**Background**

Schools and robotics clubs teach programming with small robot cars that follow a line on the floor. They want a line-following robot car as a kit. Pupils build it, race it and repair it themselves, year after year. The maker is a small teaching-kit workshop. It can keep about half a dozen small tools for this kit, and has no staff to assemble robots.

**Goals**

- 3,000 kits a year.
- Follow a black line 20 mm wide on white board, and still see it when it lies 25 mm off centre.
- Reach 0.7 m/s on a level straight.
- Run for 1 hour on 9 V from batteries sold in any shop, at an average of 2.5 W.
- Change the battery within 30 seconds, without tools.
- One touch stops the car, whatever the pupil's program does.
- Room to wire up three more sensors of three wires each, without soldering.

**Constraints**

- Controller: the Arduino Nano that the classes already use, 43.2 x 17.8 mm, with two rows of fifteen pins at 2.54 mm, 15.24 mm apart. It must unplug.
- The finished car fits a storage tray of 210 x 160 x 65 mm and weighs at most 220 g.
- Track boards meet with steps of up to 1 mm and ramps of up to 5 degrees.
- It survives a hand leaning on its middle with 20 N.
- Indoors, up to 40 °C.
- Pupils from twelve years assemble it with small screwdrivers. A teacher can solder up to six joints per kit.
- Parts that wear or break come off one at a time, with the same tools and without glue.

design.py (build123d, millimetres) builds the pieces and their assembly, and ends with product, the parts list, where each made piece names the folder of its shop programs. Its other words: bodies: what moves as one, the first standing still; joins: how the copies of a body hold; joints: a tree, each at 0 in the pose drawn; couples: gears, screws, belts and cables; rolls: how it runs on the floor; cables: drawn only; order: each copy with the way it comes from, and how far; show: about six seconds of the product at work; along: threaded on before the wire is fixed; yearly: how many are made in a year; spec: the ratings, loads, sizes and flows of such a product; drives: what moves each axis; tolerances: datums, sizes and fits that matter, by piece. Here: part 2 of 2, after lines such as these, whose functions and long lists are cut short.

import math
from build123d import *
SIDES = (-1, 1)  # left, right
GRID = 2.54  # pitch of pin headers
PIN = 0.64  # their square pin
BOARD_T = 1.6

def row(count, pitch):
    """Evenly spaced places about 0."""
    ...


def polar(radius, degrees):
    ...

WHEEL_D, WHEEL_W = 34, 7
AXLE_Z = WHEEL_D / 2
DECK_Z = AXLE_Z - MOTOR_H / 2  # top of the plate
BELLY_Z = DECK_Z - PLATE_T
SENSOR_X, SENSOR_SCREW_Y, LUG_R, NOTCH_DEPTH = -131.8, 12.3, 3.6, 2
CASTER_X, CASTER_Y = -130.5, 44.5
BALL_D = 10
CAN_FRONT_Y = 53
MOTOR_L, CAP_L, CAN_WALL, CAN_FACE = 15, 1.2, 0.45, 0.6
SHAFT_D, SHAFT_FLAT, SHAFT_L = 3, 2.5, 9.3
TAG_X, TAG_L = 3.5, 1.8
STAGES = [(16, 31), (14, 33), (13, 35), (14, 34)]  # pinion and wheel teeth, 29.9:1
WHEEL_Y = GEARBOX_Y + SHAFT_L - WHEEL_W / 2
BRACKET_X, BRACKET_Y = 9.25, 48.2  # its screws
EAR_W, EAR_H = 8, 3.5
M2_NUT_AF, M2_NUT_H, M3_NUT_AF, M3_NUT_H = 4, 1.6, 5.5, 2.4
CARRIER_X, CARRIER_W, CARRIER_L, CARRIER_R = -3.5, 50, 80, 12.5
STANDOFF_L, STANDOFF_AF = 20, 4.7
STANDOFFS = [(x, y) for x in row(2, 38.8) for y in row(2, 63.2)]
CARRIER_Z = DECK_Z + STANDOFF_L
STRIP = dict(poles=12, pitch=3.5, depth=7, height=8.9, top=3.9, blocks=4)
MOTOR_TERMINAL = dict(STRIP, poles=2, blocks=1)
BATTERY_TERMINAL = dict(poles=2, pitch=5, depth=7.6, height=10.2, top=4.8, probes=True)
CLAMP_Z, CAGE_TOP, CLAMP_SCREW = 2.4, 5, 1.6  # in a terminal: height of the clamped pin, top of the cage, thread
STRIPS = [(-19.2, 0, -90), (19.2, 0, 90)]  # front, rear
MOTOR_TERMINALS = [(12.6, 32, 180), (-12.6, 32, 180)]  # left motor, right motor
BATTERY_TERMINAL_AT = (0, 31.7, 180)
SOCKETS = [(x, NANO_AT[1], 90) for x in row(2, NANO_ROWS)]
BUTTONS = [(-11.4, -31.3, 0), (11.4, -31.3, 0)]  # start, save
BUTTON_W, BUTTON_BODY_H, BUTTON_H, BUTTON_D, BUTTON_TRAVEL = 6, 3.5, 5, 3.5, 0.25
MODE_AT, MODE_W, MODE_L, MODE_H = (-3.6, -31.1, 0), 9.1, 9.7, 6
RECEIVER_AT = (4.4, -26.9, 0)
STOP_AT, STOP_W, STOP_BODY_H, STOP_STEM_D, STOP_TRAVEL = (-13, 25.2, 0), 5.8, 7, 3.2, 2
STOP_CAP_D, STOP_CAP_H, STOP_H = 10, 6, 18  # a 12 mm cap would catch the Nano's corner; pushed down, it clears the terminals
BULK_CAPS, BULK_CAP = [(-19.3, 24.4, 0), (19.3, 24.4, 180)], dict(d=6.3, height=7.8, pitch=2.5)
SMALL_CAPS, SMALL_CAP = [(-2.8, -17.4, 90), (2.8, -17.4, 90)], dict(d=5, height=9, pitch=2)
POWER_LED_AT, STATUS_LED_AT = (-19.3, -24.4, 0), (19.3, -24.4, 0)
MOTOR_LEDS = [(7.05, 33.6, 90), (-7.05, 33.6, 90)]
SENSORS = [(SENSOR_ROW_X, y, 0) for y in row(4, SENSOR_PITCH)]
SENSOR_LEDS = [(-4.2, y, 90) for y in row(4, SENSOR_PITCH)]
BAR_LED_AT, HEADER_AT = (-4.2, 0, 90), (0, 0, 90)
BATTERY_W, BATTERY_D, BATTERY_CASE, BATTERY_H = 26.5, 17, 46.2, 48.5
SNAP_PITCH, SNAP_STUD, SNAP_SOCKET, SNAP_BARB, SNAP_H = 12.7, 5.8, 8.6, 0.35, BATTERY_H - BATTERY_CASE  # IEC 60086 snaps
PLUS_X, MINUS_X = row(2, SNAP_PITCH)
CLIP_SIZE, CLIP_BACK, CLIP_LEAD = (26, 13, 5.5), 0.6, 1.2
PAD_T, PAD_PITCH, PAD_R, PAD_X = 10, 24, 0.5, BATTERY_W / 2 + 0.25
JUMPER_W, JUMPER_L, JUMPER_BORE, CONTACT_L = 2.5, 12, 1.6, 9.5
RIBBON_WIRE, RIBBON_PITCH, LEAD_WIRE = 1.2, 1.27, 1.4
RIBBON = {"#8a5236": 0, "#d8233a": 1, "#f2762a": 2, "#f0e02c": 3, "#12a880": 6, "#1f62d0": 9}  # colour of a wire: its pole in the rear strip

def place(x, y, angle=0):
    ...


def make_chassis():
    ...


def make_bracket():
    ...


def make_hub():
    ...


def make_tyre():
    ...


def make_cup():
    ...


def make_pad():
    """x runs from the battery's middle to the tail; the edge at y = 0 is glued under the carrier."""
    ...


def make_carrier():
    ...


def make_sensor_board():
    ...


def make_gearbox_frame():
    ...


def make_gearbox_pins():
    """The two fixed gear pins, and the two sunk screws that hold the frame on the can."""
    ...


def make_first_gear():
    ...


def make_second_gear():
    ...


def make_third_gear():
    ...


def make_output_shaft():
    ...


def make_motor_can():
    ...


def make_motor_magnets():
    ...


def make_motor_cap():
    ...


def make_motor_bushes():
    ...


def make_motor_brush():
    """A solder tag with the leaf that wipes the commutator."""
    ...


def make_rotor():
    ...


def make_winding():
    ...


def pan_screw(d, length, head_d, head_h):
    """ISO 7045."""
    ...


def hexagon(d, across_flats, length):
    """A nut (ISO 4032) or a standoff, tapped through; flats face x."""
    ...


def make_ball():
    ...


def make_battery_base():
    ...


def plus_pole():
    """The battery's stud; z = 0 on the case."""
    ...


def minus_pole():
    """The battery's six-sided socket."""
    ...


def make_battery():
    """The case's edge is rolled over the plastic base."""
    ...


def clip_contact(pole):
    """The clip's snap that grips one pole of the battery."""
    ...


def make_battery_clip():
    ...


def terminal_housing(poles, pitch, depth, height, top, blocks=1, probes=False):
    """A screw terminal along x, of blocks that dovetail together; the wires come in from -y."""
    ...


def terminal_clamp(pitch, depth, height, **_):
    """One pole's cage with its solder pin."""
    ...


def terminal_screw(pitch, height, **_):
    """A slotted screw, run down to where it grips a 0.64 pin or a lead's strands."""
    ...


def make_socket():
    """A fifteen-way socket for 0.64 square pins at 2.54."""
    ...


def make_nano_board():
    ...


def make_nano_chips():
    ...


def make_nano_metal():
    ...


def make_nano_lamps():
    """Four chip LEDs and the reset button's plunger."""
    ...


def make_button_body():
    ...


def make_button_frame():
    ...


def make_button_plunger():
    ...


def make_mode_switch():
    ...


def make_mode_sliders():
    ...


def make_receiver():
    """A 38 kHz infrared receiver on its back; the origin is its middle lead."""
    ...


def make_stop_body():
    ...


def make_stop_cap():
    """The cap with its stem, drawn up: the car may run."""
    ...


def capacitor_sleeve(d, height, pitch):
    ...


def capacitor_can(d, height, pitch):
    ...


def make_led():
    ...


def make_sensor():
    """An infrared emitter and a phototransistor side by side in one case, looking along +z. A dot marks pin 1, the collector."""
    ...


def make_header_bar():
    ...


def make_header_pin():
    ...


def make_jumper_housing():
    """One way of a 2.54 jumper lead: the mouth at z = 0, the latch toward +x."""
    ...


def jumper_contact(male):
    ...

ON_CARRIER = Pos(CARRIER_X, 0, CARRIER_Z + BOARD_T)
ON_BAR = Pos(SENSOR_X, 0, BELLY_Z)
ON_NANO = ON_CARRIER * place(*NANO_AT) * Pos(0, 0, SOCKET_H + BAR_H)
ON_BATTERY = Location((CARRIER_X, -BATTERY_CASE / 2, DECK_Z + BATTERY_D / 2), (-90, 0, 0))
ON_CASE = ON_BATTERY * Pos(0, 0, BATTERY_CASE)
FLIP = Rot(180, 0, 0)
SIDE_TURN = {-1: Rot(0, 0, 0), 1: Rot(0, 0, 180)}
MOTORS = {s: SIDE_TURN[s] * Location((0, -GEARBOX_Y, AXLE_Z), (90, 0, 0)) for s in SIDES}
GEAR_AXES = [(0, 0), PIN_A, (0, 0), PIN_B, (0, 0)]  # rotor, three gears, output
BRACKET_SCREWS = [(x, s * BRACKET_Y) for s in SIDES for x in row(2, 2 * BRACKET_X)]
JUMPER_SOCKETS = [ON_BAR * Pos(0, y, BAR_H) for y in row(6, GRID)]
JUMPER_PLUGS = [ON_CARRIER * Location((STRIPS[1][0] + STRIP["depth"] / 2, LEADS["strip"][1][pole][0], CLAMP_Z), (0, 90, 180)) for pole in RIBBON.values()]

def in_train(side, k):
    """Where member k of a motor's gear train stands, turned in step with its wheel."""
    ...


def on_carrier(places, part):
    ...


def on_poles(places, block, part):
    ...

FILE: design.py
def on_bar(places, part):
    return [ON_BAR * place(*at) * part for at in places]


if __name__ == "__main__":
    bracket, hub, tyre, cup, ball = make_bracket(), make_hub(), make_tyre(), make_cup(), make_ball()
    frame, gear_pins, can, cap = make_gearbox_frame(), make_gearbox_pins(), make_motor_can(), make_motor_cap()
    magnets, bushes, brush, rotor, winding = make_motor_magnets(), make_motor_bushes(), make_motor_brush(), make_rotor(), make_winding()
    first_gear, second_gear, third_gear, shaft = make_first_gear(), make_second_gear(), make_third_gear(), make_output_shaft()
    m2x10, m3x8 = pan_screw(2, 10, 4, 1.6), pan_screw(3, 8, 5.6, 2.4)
    m2_nut, m3_nut, standoff = hexagon(2, M2_NUT_AF, M2_NUT_H), hexagon(3, M3_NUT_AF, M3_NUT_H), hexagon(3, STANDOFF_AF, STANDOFF_L)
    led, sensor, jumper, pad = make_led(), make_sensor(), make_jumper_housing(), make_pad()
    socket_contact, plug_contact = jumper_contact(male=False), jumper_contact(male=True)
    on_shaft = Pos(0, 0, SHAFT_L - WHEEL_W / 2)
    assembly = Compound(children=[
        Location((0, 0, BELLY_Z)) * make_chassis(),  # Chassis-1
        *[Location((CASTER_X, s * CASTER_Y, BELLY_Z)) * cup for s in SIDES],  # Caster cup
        *[Location((CASTER_X, s * CASTER_Y, BALL_D / 2)) * ball for s in SIDES],  # Caster ball
        *[MOTORS[s] * can for s in SIDES],  # Motor can
        *[MOTORS[s] * magnets for s in SIDES],  # Motor magnets
        *[MOTORS[s] * cap for s in SIDES],  # Motor end cap
        *[MOTORS[s] * bushes for s in SIDES],  # Motor bushes
        *[MOTORS[s] * Rot(0, 0, turn) * brush for s in SIDES for turn in (0, 180)],  # Motor brush
        *[MOTORS[s] * frame for s in SIDES],  # Gearbox frame
        *[MOTORS[s] * gear_pins for s in SIDES],  # Gearbox pins
        *[in_train(s, 0) * rotor for s in SIDES],  # Motor rotor
        *[in_train(s, 0) * winding for s in SIDES],  # Motor winding
        *[in_train(s, 1) * first_gear for s in SIDES],  # First gear
        *[in_train(s, 2) * second_gear for s in SIDES],  # Second gear
        *[in_train(s, 3) * third_gear for s in SIDES],  # Third gear
        *[in_train(s, 4) * shaft for s in SIDES],  # Output shaft
        *[in_train(s, 4) * on_shaft * hub for s in SIDES],  # Wheel hub
        *[in_train(s, 4) * on_shaft * tyre for s in SIDES],  # Tyre
        *[SIDE_TURN[-s] * Location((0, BRACKET_Y, DECK_Z)) * bracket for s in SIDES],  # Motor bracket
        *[Location((x, y, BELLY_Z)) * FLIP * m2x10 for x, y in BRACKET_SCREWS],  # Bracket screw
        *[Location((x, y, DECK_Z + EAR_H - M2_NUT_H)) * m2_nut for x, y in BRACKET_SCREWS],  # Bracket nut
        *[Location((CARRIER_X + x, y, DECK_Z), (0, 0, 30)) * standoff for x, y in STANDOFFS],  # Standoff
        *[Location((CARRIER_X + x, y, BELLY_Z)) * FLIP * m3x8 for x, y in STANDOFFS],  # Pan screw
        *[Location((SENSOR_X, s * SENSOR_SCREW_Y, DECK_Z)) * m3x8 for s in SIDES],  # Pan screw
        *[Location((SENSOR_X, s * SENSOR_SCREW_Y, BELLY_Z - BOARD_T)) * FLIP * m3_nut for s in SIDES],  # Sensor board nut
        *on_carrier(STANDOFFS, m3x8),  # Pan screw
        *[Location((CARRIER_X, y + PAD_T / 2, CARRIER_Z), (90, 0, 0)) * pad for y in row(2, PAD_PITCH)],  # Battery pad
        ON_BATTERY * make_battery(),  # Battery-1
        ON_BATTERY * make_battery_base(),  # Battery base-1
        ON_CASE * make_battery_clip(),  # Battery clip-1
        ON_CASE * Pos(PLUS_X, 0) * clip_contact(plus_pole()),  # Clip socket-1
        ON_CASE * Pos(MINUS_X, 0) * clip_contact(minus_pole()),  # Clip stud-1
        Location((CARRIER_X, 0, CARRIER_Z)) * make_carrier(),  # Carrier board-1
        *on_carrier(STRIPS, terminal_housing(**STRIP)),  # Terminal strip
        *on_poles(STRIPS, STRIP, terminal_clamp(**STRIP)),  # Terminal strip clamp
        *on_poles(STRIPS, STRIP, terminal_screw(**STRIP)),  # Terminal strip screw
        *on_carrier(MOTOR_TERMINALS, terminal_housing(**MOTOR_TERMINAL)),  # Motor terminal
        *on_poles(MOTOR_TERMINALS, MOTOR_TERMINAL, terminal_clamp(**MOTOR_TERMINAL)),  # Motor terminal clamp
        *on_poles(MOTOR_TERMINALS, MOTOR_TERMINAL, terminal_screw(**MOTOR_TERMINAL)),  # Motor terminal screw
        *on_carrier([BATTERY_TERMINAL_AT], terminal_housing(**BATTERY_TERMINAL)),  # Battery terminal
        *on_poles([BATTERY_TERMINAL_AT], BATTERY_TERMINAL, terminal_clamp(**BATTERY_TERMINAL)),  # Battery terminal clamp
        *on_poles([BATTERY_TERMINAL_AT], BATTERY_TERMINAL, terminal_screw(**BATTERY_TERMINAL)),  # Battery terminal screw
        *on_carrier(SOCKETS, make_socket()),  # Nano socket
        *on_carrier(BUTTONS, make_button_body()),  # Button
        *on_carrier(BUTTONS, make_button_frame()),  # Button frame
        *on_carrier(BUTTONS, make_button_plunger()),  # Button plunger
        *on_carrier([MODE_AT], make_mode_switch()),  # Mode switch
        *on_carrier([MODE_AT], make_mode_sliders()),  # Mode sliders
        *on_carrier([RECEIVER_AT], make_receiver()),  # Infrared receiver
        *on_carrier([STOP_AT], make_stop_body()),  # Stop button
        *on_carrier([STOP_AT], make_stop_cap()),  # Stop button cap
        *on_carrier(BULK_CAPS, capacitor_can(**BULK_CAP)),  # Bulk capacitor
        *on_carrier(BULK_CAPS, capacitor_sleeve(**BULK_CAP)),  # Bulk capacitor sleeve
        *on_carrier(SMALL_CAPS, capacitor_can(**SMALL_CAP)),  # Small capacitor
        *on_carrier(SMALL_CAPS, capacitor_sleeve(**SMALL_CAP)),  # Small capacitor sleeve
        *on_carrier([POWER_LED_AT], led),  # Red LED
        *on_carrier([STATUS_LED_AT, *MOTOR_LEDS], led),  # Yellow LED
        ON_NANO * make_nano_board(),  # Nano-1
        ON_NANO * make_nano_chips(),  # Nano chips-1
        ON_NANO * make_nano_metal(),  # Nano pins and USB socket-1
        ON_NANO * make_nano_lamps(),  # Nano lamps-1
        Location((SENSOR_X, 0, BELLY_Z - BOARD_T)) * make_sensor_board(),  # Sensor board-1
        *[ON_BAR * place(*at) * Pos(0, 0, -BOARD_T) * FLIP * sensor for at in SENSORS],  # Line sensor
        *on_bar([BAR_LED_AT], led),  # Red LED
        *on_bar(SENSOR_LEDS, led),  # Yellow LED
        *on_bar([HEADER_AT], make_header_bar()),  # Sensor header
        *on_bar([(0, y) for y in row(6, GRID)], make_header_pin()),  # Sensor header pin
        *[at * jumper for at in JUMPER_SOCKETS],  # Jumper socket
        *[at * socket_contact for at in JUMPER_SOCKETS],  # Jumper socket contact
        *[at * jumper for at in JUMPER_PLUGS],  # Jumper plug
        *[at * plug_contact for at in JUMPER_PLUGS],  # Jumper plug pin
    ])


# ---------------------------------------------------------------- wiring
# Rails
#   VBAT  9 V from the 6LR61 block: 0.3 A running, 0.9 A with both motors stalled at two thirds duty. Red and black clip leads to the
#         battery terminal, then a 1.1 A resettable fuse, a MOSFET and a Schottky diode to VM. The stop button works the MOSFET's gate:
#         latched down, it cuts the drives, whatever the program. The reset button on top of the Nano lets go of D4 while it is held,
#         and a pull-down then shuts both bridges off too.
#   VM    8.6 V: the TB6612FNG bridge (1.2 A a channel). Each motor has a resettable fuse of its own, which holds 0.2 A (running: 0.13 A)
#         and trips at 0.42 A (stalled at full duty: 0.5 A).
#   VIN   8.3 V: from VM through a second diode to the Nano, so that USB powers the logic but never the motors.
#   +5V   from the Nano's regulator, 0.1 A: bridge logic, sensor bar, receiver, lamps, spare terminals.
# Loads and inputs
#   left motor    bridge A (D5, D6) to the rear motor terminal, red and brown 26 AWG leads; 0.4 A at stall on 6 V
#   right motor   bridge B (D9, D10) to the front motor terminal, likewise; D4 enables both; no brakes or encoders
#   line sensors  ribbon brown, red, orange, yellow to A2..A5; green +5V, blue ground
#   start A0, save A1, mode D11 D8 D7, receiver D12, status lamp D13: on the carrier
#   spare         D2, D3, A6 and A7 (the last two analogue only), each with +5V and ground beside it: on the front strip
#   radio         +5V, ground, RX (D0), TX (D1) on free poles of the rear strip, for the VCC, GND, TXD and RXD of an HC-06 module, which is sold apart
# The fuses, MOSFET, diodes and bridge lie under the Nano

X, Y, Z = (1, 0, 0), (0, 1, 0), (0, 0, 1)
BACK_X, BACK_Y, BACK_Z = (-1, 0, 0), (0, -1, 0), (0, 0, -1)
TERMINAL_Z = CARRIER_Z + BOARD_T + CLAMP_Z
OVER_BATTERY_Z = DECK_Z + BATTERY_D + RIBBON_WIRE / 2 + 0.03
TAG_Y = CAN_FRONT_Y - MOTOR_L - TAG_L / 2 - 0.2
TAG_TOP = AXLE_Z + 0.75


def cable(d, colour, way):
    return {"d": d, "finish": f"{colour} plastic", "through": [["frame", list(at), list(along)] for at, along in way]}


def ribbon_wire(k, colour):
    """From the sensor header, along the neck, over the battery and round into the rear strip."""
    start, end, y, loop = JUMPER_SOCKETS[k].position, JUMPER_PLUGS[k].position, row(6, RIBBON_PITCH)[k], 3.35 * RIBBON_WIRE
    mouth = Vector(end.X + JUMPER_L - 1.1, end.Y, end.Z)
    swing = Vector(0, math.copysign(min(abs(y - end.Y) / 8, 0.7), y - end.Y), -1).normalized()  # the loop hangs toward the ribbon
    return cable(RIBBON_WIRE, colour, [
        ((start.X, start.Y, start.Z + CONTACT_L), Z), ((start.X, start.Y, start.Z + JUMPER_L), Z),
        ((start.X + 4.5, (2 * start.Y + y) / 3, 30.2), (1, (y - start.Y) / 12, 0.7)), ((-114, 1.1 * y, 32.6), X), ((-92, y, 32.4), (1, 0, -0.03)),
        ((-69, y, 31.6), X), ((-47, y, 32.3), X), ((-25, y, OVER_BATTERY_Z), X), ((10, y, OVER_BATTERY_Z), X),
        (mouth + swing * 2 * loop, (1, (end.Y - y) / 60, 0)), (mouth + swing * loop + Vector(loop, 0, 0), -swing),
        (mouth, BACK_X), ((end.X + CONTACT_L, end.Y, end.Z), BACK_X)])


def into_terminal(at, pitch, pole):
    """The last stretch of a lead: into the front (-1) or rear (1) pole of a terminal at the carrier's right end, up to the screw."""
    x = CARRIER_X + at[0] + pole * pitch / 2
    return [((x, at[1] + y, TERMINAL_Z + 0.4), BACK_Y) for y in (6, CLAMP_SCREW / 2 + 0.1)]


def stripped_end(at, pitch, pole):
    """The lead's bare strands, which go on under the screw."""
    x = CARRIER_X + at[0] + pole * pitch / 2
    return {"d": PIN, "finish": "tin", "through": [["frame", [x, at[1] + y, TERMINAL_Z], list(BACK_Y)] for y in (2, -1.5)]}


def out_of_clip(x, up, tilt):
    """A battery lead from the back of its snap, out of the clip's rear end, and forward again in a bend that rises by tilt.
    The leads trail when the battery slides out, and their loop of 90 mm lets it come clear of the carrier."""
    start, bend = (ON_CASE * Pos(x, -up * CLIP_LEAD, SNAP_H + CLIP_BACK + LEAD_WIRE / 2)).position, 3.1 * LEAD_WIRE
    turn, aside = Vector(CARRIER_X + CLIP_SIZE[0] / 2 - 1.5, start.Y, start.Z), Vector(0, *polar(1, tilt))
    return [(start, X), (turn, X), (turn + Vector(bend, 0, 0) + aside * bend, aside), (turn + aside * 2 * bend, BACK_X)]


RED, BROWN, BLACK = "#e0304a", "#b9553f", "#1a1a1a"
LEFT_POLES, RIGHT_POLES = ([(at, STRIP["pitch"], pole) for pole in SIDES] for at in MOTOR_TERMINALS)  # front, rear
BATTERY_POLES = [(BATTERY_TERMINAL_AT, BATTERY_TERMINAL["pitch"], pole) for pole in SIDES]
CABLES = [
    *[ribbon_wire(k, colour) for k, colour in enumerate(RIBBON)],
    cable(LEAD_WIRE, RED, [((-TAG_X, -TAG_Y, TAG_TOP), Z), ((2, -33.5, 25), (1, 0.6, 0.1)), ((12, -25, 22), (0.6, 1, -0.6)), ((15, -8, 16.5), (0, 1, -0.1)),
                           ((14.5, 12, 15.5), (-0.1, 1, -0.1)), ((11, 31, 14.2), (-0.2, 1, 0)), ((9, 41, 21), (-0.1, 0.5, 1)),
                           ((7.5, 43.6, 31.5), Z), *into_terminal(*LEFT_POLES[0])]),
    cable(LEAD_WIRE, BROWN, [((TAG_X, -TAG_Y, TAG_TOP), Z), ((5, -32, 22.5), (0.3, 1, 0)), ((9.5, -25, 20.8), (0.7, 1, -0.4)), ((13, -10, 18.3), Y),
                             ((13, 12, 17.5), (0, 1, -0.1)), ((11.8, 31, 16.3), Y), ((11.5, 42, 22), (0, 0.6, 1)),
                             ((11, 45, 31), Z), *into_terminal(*LEFT_POLES[1])]),
    cable(LEAD_WIRE, RED, [((-TAG_X - 0.15, TAG_Y, AXLE_Z), BACK_X), ((-10.5, 39.5, 16.5), (-0.7, 0.7, 0)), ((-14.5, 45.5, 23), (0, 0.1, 1)),
                           ((-14.5, 45, 31), (0, -0.2, 1)), *into_terminal(*RIGHT_POLES[1])]),
    cable(LEAD_WIRE, BROWN, [((TAG_X, TAG_Y, TAG_TOP), Z), ((3.5, 39, 26), (0, 0.7, 1)), ((-1, 46.5, 33.5), (-0.8, 0.3, 0.6)),
                             ((-11.5, 46, 37.2), (-1, -0.4, 0.1)), *into_terminal(*RIGHT_POLES[0])]),
    cable(LEAD_WIRE, RED, [*out_of_clip(PLUS_X, -1, 40), ((-13.5, 33, 24.5), BACK_X), ((-18, 32.8, 20), BACK_Z), ((-13.5, 33.5, 15.5), (1, 0.3, 0)),
                           ((-7.5, 37.5, 21.5), (0.3, 0.6, 1)), ((-6.3, 43.2, 31), Z), *into_terminal(*BATTERY_POLES[0])]),
    cable(LEAD_WIRE, BLACK, [*out_of_clip(MINUS_X, 1, 55), ((-12.5, 30.5, 28.5), BACK_X), ((-17, 30.3, 24), BACK_Z), ((-12.5, 31, 19.5), (1, 0.25, 0)),
                             ((-2.5, 37.5, 23.5), (0.5, 0.8, 0.7)), ((-1, 43.2, 31), Z), *into_terminal(*BATTERY_POLES[1])]),
    *[stripped_end(*pole) for pole in LEFT_POLES + RIGHT_POLES + BATTERY_POLES],
]


# ---------------------------------------------------------------- the product

def copies(name, *numbers):
    return [f"{name}-{n}" for n in numbers]


def unit(name, parts):
    """The parts of one bought unit, each with its material, finish and grams."""
    return {part: {"bought": name, "material": material, "finish": finish, "grams": grams} for part, (material, finish, grams) in parts.items()}


def terminal(name, finish, grams, poles, pitch, **_):
    """A screw terminal block: the housing, and a cage and a screw for each pole."""
    parts = unit(f"screw terminal for boards, {poles} poles at {pitch} mm, 10 A", {
        name: ("PA6", finish, grams[0]), f"{name} clamp": ("brass", "nickel", grams[1]), f"{name} screw": ("steel", "zinc steel", grams[2])})
    for part, male, low in ((f"{name} clamp", False, CLAMP_Z + 1.5), (f"{name} screw", True, CLAMP_Z + PIN / 2)):
        parts[part]["threads"] = [{"male": male, "d": CLAMP_SCREW, "pitch": 0.35, "from": [0, 0, CAGE_TOP + 0.5 * male], "to": [0, 0, low]}]
    return parts


def terminal_copies(name, n, poles, **_):
    """All parts of the nth block of one kind."""
    return [f"{name}-{n}", *[f"{name} {part}-{(n - 1) * poles + k + 1}" for part in ("clamp", "screw") for k in range(poles)]]


HANDS = {"left": (-1, 1), "right": (1, 2)}  # side, copy number
TRAIN = [("rotor", "Motor rotor"), ("first gear", "First gear"), ("second gear", "Second gear"), ("third gear", "Third gear"), ("wheel", "Output shaft")]
MOTOR_PARTS = {
    "Motor can": ("steel", "zinc steel", 2.2), "Motor magnets": ("ferrite", "dark grey plastic", 0.9), "Motor end cap": ("PA6", "black plastic", 0.2),
    "Motor bushes": ("sintered bronze", "bronze", 0.1), "Motor brush": ("phosphor bronze", "tin", 0.02), "Gearbox frame": ("brass", "brass", 2.6),
    "Gearbox pins": ("steel", "steel", 0.1), "Motor rotor": ("steel", "steel", 1.4), "Motor winding": ("copper", "copper", 0.9),
    "First gear": ("steel", "steel", 0.2), "Second gear": ("steel", "steel", 0.15), "Third gear": ("steel", "steel", 0.2), "Output shaft": ("steel", "steel", 0.9)}
NANO_PARTS = {"Nano": ("FR4", "#1d4f86 plastic", 2.4), "Nano chips": ("epoxy", "#202022 plastic", 1.6),
              "Nano pins and USB socket": ("brass", "tin", 2.9), "Nano lamps": ("epoxy", "#f2f0dc plastic", 0.1)}
GREEN, PALE_GREEN = "#35a23c plastic", "#62bd7c plastic"
HEADER_PINS = copies("Sensor header pin", *range(1, 7))
TERMINALS = [*[terminal_copies("Terminal strip", n, **STRIP) for n in (1, 2)], *[terminal_copies("Motor terminal", n, **MOTOR_TERMINAL) for n in (1, 2)],
             terminal_copies("Battery terminal", 1, **BATTERY_TERMINAL)]
CARRIER_STEPS = [  # low parts first
    copies("Infrared receiver", 1), copies("Red LED", 1), copies("Yellow LED", 1, 2, 3),
    *[[f"{name}-{n}" for name in ("Button", "Button frame", "Button plunger")] for n in (1, 2)], ["Mode switch-1", "Mode sliders-1"],
    *[[f"{name}-{n}", f"{name} sleeve-{n}"] for name in ("Bulk capacitor", "Small capacitor") for n in (1, 2)], copies("Nano socket", 1, 2), *TERMINALS,
    ["Stop button-1", "Stop button cap-1"]]  # its cap overhangs a terminal and a capacitor


def put(names, way, travel=15):
    return {"put": names, "from": list(way), "travel": travel}


product = {
    "name": "Line-following robot car kit",
    "yearly": 3000,
    "pieces": {
        "Chassis": {"folder": "chassis", "material": "acrylic", "finish": "#f0201c plastic"},
        "Motor bracket": {"folder": "motor_bracket", "material": "ABS", "finish": "#f2f2ee plastic"},
        "Wheel hub": {"folder": "wheel_hub", "material": "ABS", "finish": "#e6e9f8 plastic"},
        "Tyre": {"folder": "tyre", "material": "rubber NR", "finish": "black rubber"},
        "Caster cup": {"folder": "caster_cup", "material": "PP", "finish": "#fbe4e8 plastic"},
        "Battery pad": {"folder": "battery_pad", "material": "foam", "finish": "black rubber"},
        "Carrier board": {"folder": "carrier_board", "material": "FR4", "finish": "#c81e2c plastic"},
        "Sensor board": {"folder": "sensor_board", "material": "FR4", "finish": "#c81e2c plastic"},
        **unit("plastic ball 10 mm, ground acetal", {"Caster ball": ("acetal (POM)", "white plastic", 0.74)}),
        **unit("micro metal gear motor N20, 6 V, 500 rpm, 30:1 spur gearbox", MOTOR_PARTS),
        "Bracket screw": {"bought": "ISO7045 M2x10", "finish": "nickel"},
        "Bracket nut": {"bought": "ISO4032 M2", "finish": "nickel"},
        "Pan screw": {"bought": "ISO7045 M3x8", "finish": "zinc steel"},
        "Sensor board nut": {"bought": "ISO4032 M3", "finish": "zinc steel"},
        "Standoff": {"bought": "hexagon standoff M3 x 20, female-female, 4.7 across flats, aluminium", "material": "aluminium", "finish": "aluminium", "grams": 0.7,
                     "threads": [{"male": False, "d": 3, "pitch": 0.5, "from": [0, 0, end], "to": [0, 0, STANDOFF_L / 2]} for end in (0, STANDOFF_L)]},
        **unit("alkaline block battery 6LR61, 9 V 0.55 Ah", {
            "Battery": ("steel case with cells", "#ef7d1a paint", 44), "Battery base": ("PP", "black plastic", 0.3)}),
        **unit("snap clip for a 9 V block, with red and black leads", {
            "Battery clip": ("PVC", "black plastic", 1.4), "Clip socket": ("brass", "nickel", 0.5), "Clip stud": ("brass", "nickel", 0.5)}),
        **terminal("Terminal strip", GREEN, (1.6, 0.22, 0.1), **STRIP),
        **terminal("Motor terminal", PALE_GREEN, (0.3, 0.22, 0.1), **MOTOR_TERMINAL),
        **terminal("Battery terminal", PALE_GREEN, (0.5, 0.35, 0.25), **BATTERY_TERMINAL),
        **unit("socket strip, 15 ways at 2.54 mm, 8.5 high, 3 A", {"Nano socket": ("PBT with tinned bronze contacts", "black plastic", 1.1)}),
        **unit("tactile push button 6 x 6 x 5, through-hole, 12 V 50 mA", {
            "Button": ("PA6", "black plastic", 0.15), "Button frame": ("tinned steel", "tin", 0.1), "Button plunger": ("PA6", "black plastic", 0.04)}),
        **unit("DIP switch, 3 ways, 2.54 mm pitch, 24 V 25 mA", {
            "Mode switch": ("PBT with tinned brass leads", "#ee4a58 plastic", 0.7), "Mode sliders": ("PBT", "white plastic", 0.03)}),
        **unit("infrared remote receiver TSOP34838, 38 kHz, 5 V", {"Infrared receiver": ("epoxy with tinned leads", "black plastic", 0.4)}),
        **unit(f"latching push switch DPDT, 5.8 x 5.8, 30 V 0.1 A, with a round cap {STOP_CAP_D} mm, {STOP_H} high", {
            "Stop button": ("PBT with tinned brass leads", "black plastic", 0.4), "Stop button cap": ("ABS", "#e01020 plastic", 0.5)}),
        **unit("electrolytic capacitor 100 uF 35 V, radial, 6.3 x 7", {
            "Bulk capacitor": ("aluminium with tinned leads", "aluminium", 0.35), "Bulk capacitor sleeve": ("PET", "black plastic", 0.05)}),
        **unit("electrolytic capacitor 10 uF 50 V, 5 x 9", {
            "Small capacitor": ("aluminium with tinned leads", "aluminium", 0.25), "Small capacitor sleeve": ("PET", "black plastic", 0.05)}),
        **unit("red 3 mm LED, 2 V 20 mA", {"Red LED": ("epoxy with tinned leads", "#c40f1c plastic", 0.1)}),
        **unit("yellow 3 mm LED, 2 V 20 mA", {"Yellow LED": ("epoxy with tinned leads", "#e8c428 plastic", 0.1)}),
        **unit("Arduino Nano V3 controller module, ATmega328P, 5 V 16 MHz", NANO_PARTS),
        **unit("reflective infrared sensor QRD1114", {"Line sensor": ("PC with tinned leads", "black plastic", 0.2)}),
        **unit("straight pin header, 6 ways at 2.54 mm, green bar, 3 A", {
            "Sensor header": ("PBT", "#2f9c94 plastic", 0.15), "Sensor header pin": ("brass", "tin", 0.04)}),
        **unit("jumper ribbon, six ways, 200 mm, 28 AWG: socket end", {
            "Jumper socket": ("PA6", "black plastic", 0.06), "Jumper socket contact": ("brass", "tin", 0.06)}),
        **unit("jumper ribbon, six ways, 200 mm, 28 AWG: plug end", {
            "Jumper plug": ("PA6", "black plastic", 0.06), "Jumper plug pin": ("brass", "tin", 0.07)}),
    },
    "bodies": {
        "frame": ["Chassis-1"],
        **{f"{hand} wheel": [f"{name}-{n}" for name in ("Output shaft", "Wheel hub", "Tyre")] for hand, (_, n) in HANDS.items()},
        **{f"{hand} rotor": [f"Motor rotor-{n}", f"Motor winding-{n}"] for hand, (_, n) in HANDS.items()},
        **{f"{hand} {body}": [f"{name}-{n}"] for hand, (_, n) in HANDS.items() for body, name in TRAIN[1:4]},
        **{f"{hand} ball": [f"Caster ball-{n}"] for hand, (_, n) in HANDS.items()},
        "stop cap": ["Stop button cap-1"], "start plunger": ["Button plunger-1"], "save plunger": ["Button plunger-2"],
    },
    "joins": [
        *[[f"Caster cup-{n}", "Chassis-1", "press"] for n in (1, 2)],  # on its six crush ribs, up to the flange
        *[[f"Wheel hub-{n}", f"Output shaft-{n}", "press"] for n in (1, 2)],  # on the two crush ribs and the flat
        *[[f"Tyre-{n}", f"Wheel hub-{n}", "press"] for n in (1, 2)],  # stretched on over the ridge
        *[[f"Battery pad-{n}", "Carrier board-1", "glue"] for n in (1, 2)],
        ["Battery-1", "Chassis-1", "rests"],  # the pads press it down, and their lips and stops shut it in
        ["Clip socket-1", "Battery-1", "snap"], ["Clip stud-1", "Battery-1", "snap"],
        *[[part, "Carrier board-1", "solder"] for part in [
            *[part for block in TERMINALS for part in block if "clamp" in part], *copies("Nano socket", 1, 2),
            *copies("Button frame", 1, 2), "Mode switch-1", "Infrared receiver-1", "Stop button-1", *copies("Bulk capacitor", 1, 2),
            *copies("Small capacitor", 1, 2), "Red LED-1", *copies("Yellow LED", 1, 2, 3)]],
        *[[part, "Sensor board-1", "solder"] for part in [*copies("Line sensor", 1, 2, 3, 4), "Red LED-2", *copies("Yellow LED", 4, 5, 6, 7), *HEADER_PINS]],
        # pins in spring contacts, which unplug by hand
        *[["Nano pins and USB socket-1", f"Nano socket-{n}", "press"] for n in (1, 2)],
        *[[f"Jumper socket contact-{n}", pin, "press"] for n, pin in enumerate(HEADER_PINS, 1)],
    ],
    "joints": [
        *[{"name": f"{hand} {body}", "type": "hinge", "on": "frame", "moves": f"{hand} {body}", "axis": list(BACK_Y),
           "at": [0, side * WHEEL_Y, AXLE_Z] if body == "wheel" else list((MOTORS[side] * Pos(*GEAR_AXES[k], -3)).position)}
          for hand, (side, _) in HANDS.items() for k, (body, _) in reversed(list(enumerate(TRAIN)))],
        *[{"name": f"{hand} caster", "type": "ball", "on": "frame", "moves": f"{hand} ball", "at": [CASTER_X, side * CASTER_Y, BALL_D / 2], "axis": list(BACK_Y)}
          for hand, (side, _) in HANDS.items()],
        {"name": "stop", "type": "slide", "on": "frame", "moves": "stop cap", "at": list((ON_CARRIER * place(*STOP_AT) * Pos(0, 0, STOP_BODY_H)).position),
         "axis": list(BACK_Z), "range": [0, STOP_TRAVEL]},
        *[{"name": name, "type": "slide", "on": "frame", "moves": f"{name} plunger", "at": list((ON_CARRIER * place(*at) * Pos(0, 0, BUTTON_BODY_H)).position),
           "axis": list(BACK_Z), "range": [0, BUTTON_TRAVEL]} for name, at in zip(("start", "save"), BUTTONS)],
    ],
    "couples": [{"follows": f"{hand} {TRAIN[k][0]}", "drive": f"{hand} {TRAIN[k + 1][0]}", "ratio": -STAGES[k][1] / STAGES[k][0],
                 "between": [f"{TRAIN[k][1]}-{n}", f"{TRAIN[k + 1][1]}-{n}"]} for hand, (_, n) in HANDS.items() for k in (3, 2, 1, 0)],
    "drives": [{"joint": f"{hand} wheel", "by": [f"Motor can-{n}", f"Motor rotor-{n}"], "rated": 0.006, "peak": 0.025, "speed": 3000, "brake": False}
               for hand, (_, n) in HANDS.items()],
    "rolls": {"along": list(BACK_X), "wheels": [["left wheel", "Tyre-1"], ["right wheel", "Tyre-2"],
                                                ["left caster.turn", "Caster ball-1"], ["right caster.turn", "Caster ball-2"]]},
    "tolerances": {"Wheel hub": {"features": [{"at": [0, 0, WHEEL_W / 3], "size": [-0.035, 0.035]}]}},  # the bore's core pin carries the crush ribs
    "cables": CABLES,

    "order": [  # the leads are soldered on the motors first; terminal screws are backed off for each wire, and run down again
        {"put": ["Chassis-1"]},
        *[step for n in (1, 2) for step in (
            {"group": f"caster {n}", "steps": [{"put": [f"Caster cup-{n}"]}, put([f"Caster ball-{n}"], BACK_Z)]}, put([f"@caster {n}"], BACK_Z))],
        *[step for side, n in HANDS.values() for step in (
            put([f"{name}-{n}" for name in MOTOR_PARTS if name != "Motor brush"] + copies("Motor brush", 2 * n - 1, 2 * n), Z),
            put([f"Motor bracket-{n}"], Z))],
        put(copies("Bracket nut", 1, 2, 3, 4), Z), put(copies("Bracket screw", 1, 2, 3, 4), BACK_Z),
        *[step for side, n in HANDS.values() for step in (
            {"group": f"wheel {n}", "steps": [{"put": [f"Wheel hub-{n}"]}, put([f"Tyre-{n}"], (0, side, 0))]}, put([f"@wheel {n}"], (0, side, 0)))],
        put(copies("Standoff", 1, 2, 3, 4), Z), put(copies("Pan screw", 1, 2, 3, 4), BACK_Z),
        {"group": "sensor bar", "steps": [
            {"put": ["Sensor board-1"]}, put(copies("Line sensor", 1, 2, 3, 4), BACK_Z), put(["Red LED-2", *copies("Yellow LED", 4, 5, 6, 7)], Z),
            put(["Sensor header-1", *HEADER_PINS], Z)]},
        put(["@sensor bar"], BACK_Z), put(copies("Pan screw", 5, 6), Z), put(copies("Sensor board nut", 1, 2), BACK_Z),
        *[put([f"Jumper socket-{n}", f"Jumper socket contact-{n}"], Z) for n in range(1, 7)],
        {"group": "carrier", "steps": [{"put": ["Carrier board-1"]}, *[put(names, Z) for names in CARRIER_STEPS], put(copies("Battery pad", 1, 2), BACK_Z)]},
        put(["@carrier"], Z, 20), put(copies("Pan screw", 7, 8, 9, 10), Z),
        *[put([f"Jumper plug-{n}", f"Jumper plug pin-{n}"], X) for n in range(1, 7)],
        put([f"{name}-1" for name in NANO_PARTS], Z),
        {"group": "battery", "steps": [{"put": ["Battery-1", "Battery base-1"]}, put(["Battery clip-1", "Clip socket-1", "Clip stud-1"], Y)]},
        put(["@battery"], BACK_X, 50),  # it goes in under the ribbon and the pads' lips; a finger between the stops pushes it out
    ],
    "show": [
        {"move": {"start": BUTTON_TRAVEL}, "seconds": 0.2}, {"move": {"start": 0}, "light": True, "seconds": 0.2},
        {"move": {"roll": 40}, "seconds": 0.7}, {"move": {"roll": -20}, "seconds": 0.8},
        {"move": {"roll": 450}, "seconds": 3.7}, {"move": {"stop": STOP_TRAVEL}, "seconds": 0.3},
    ],
    "spec": {"size": [185, None, 55], "grams": 179, "volts": 9, "watts": 2.5, "run_hours": 1},
}
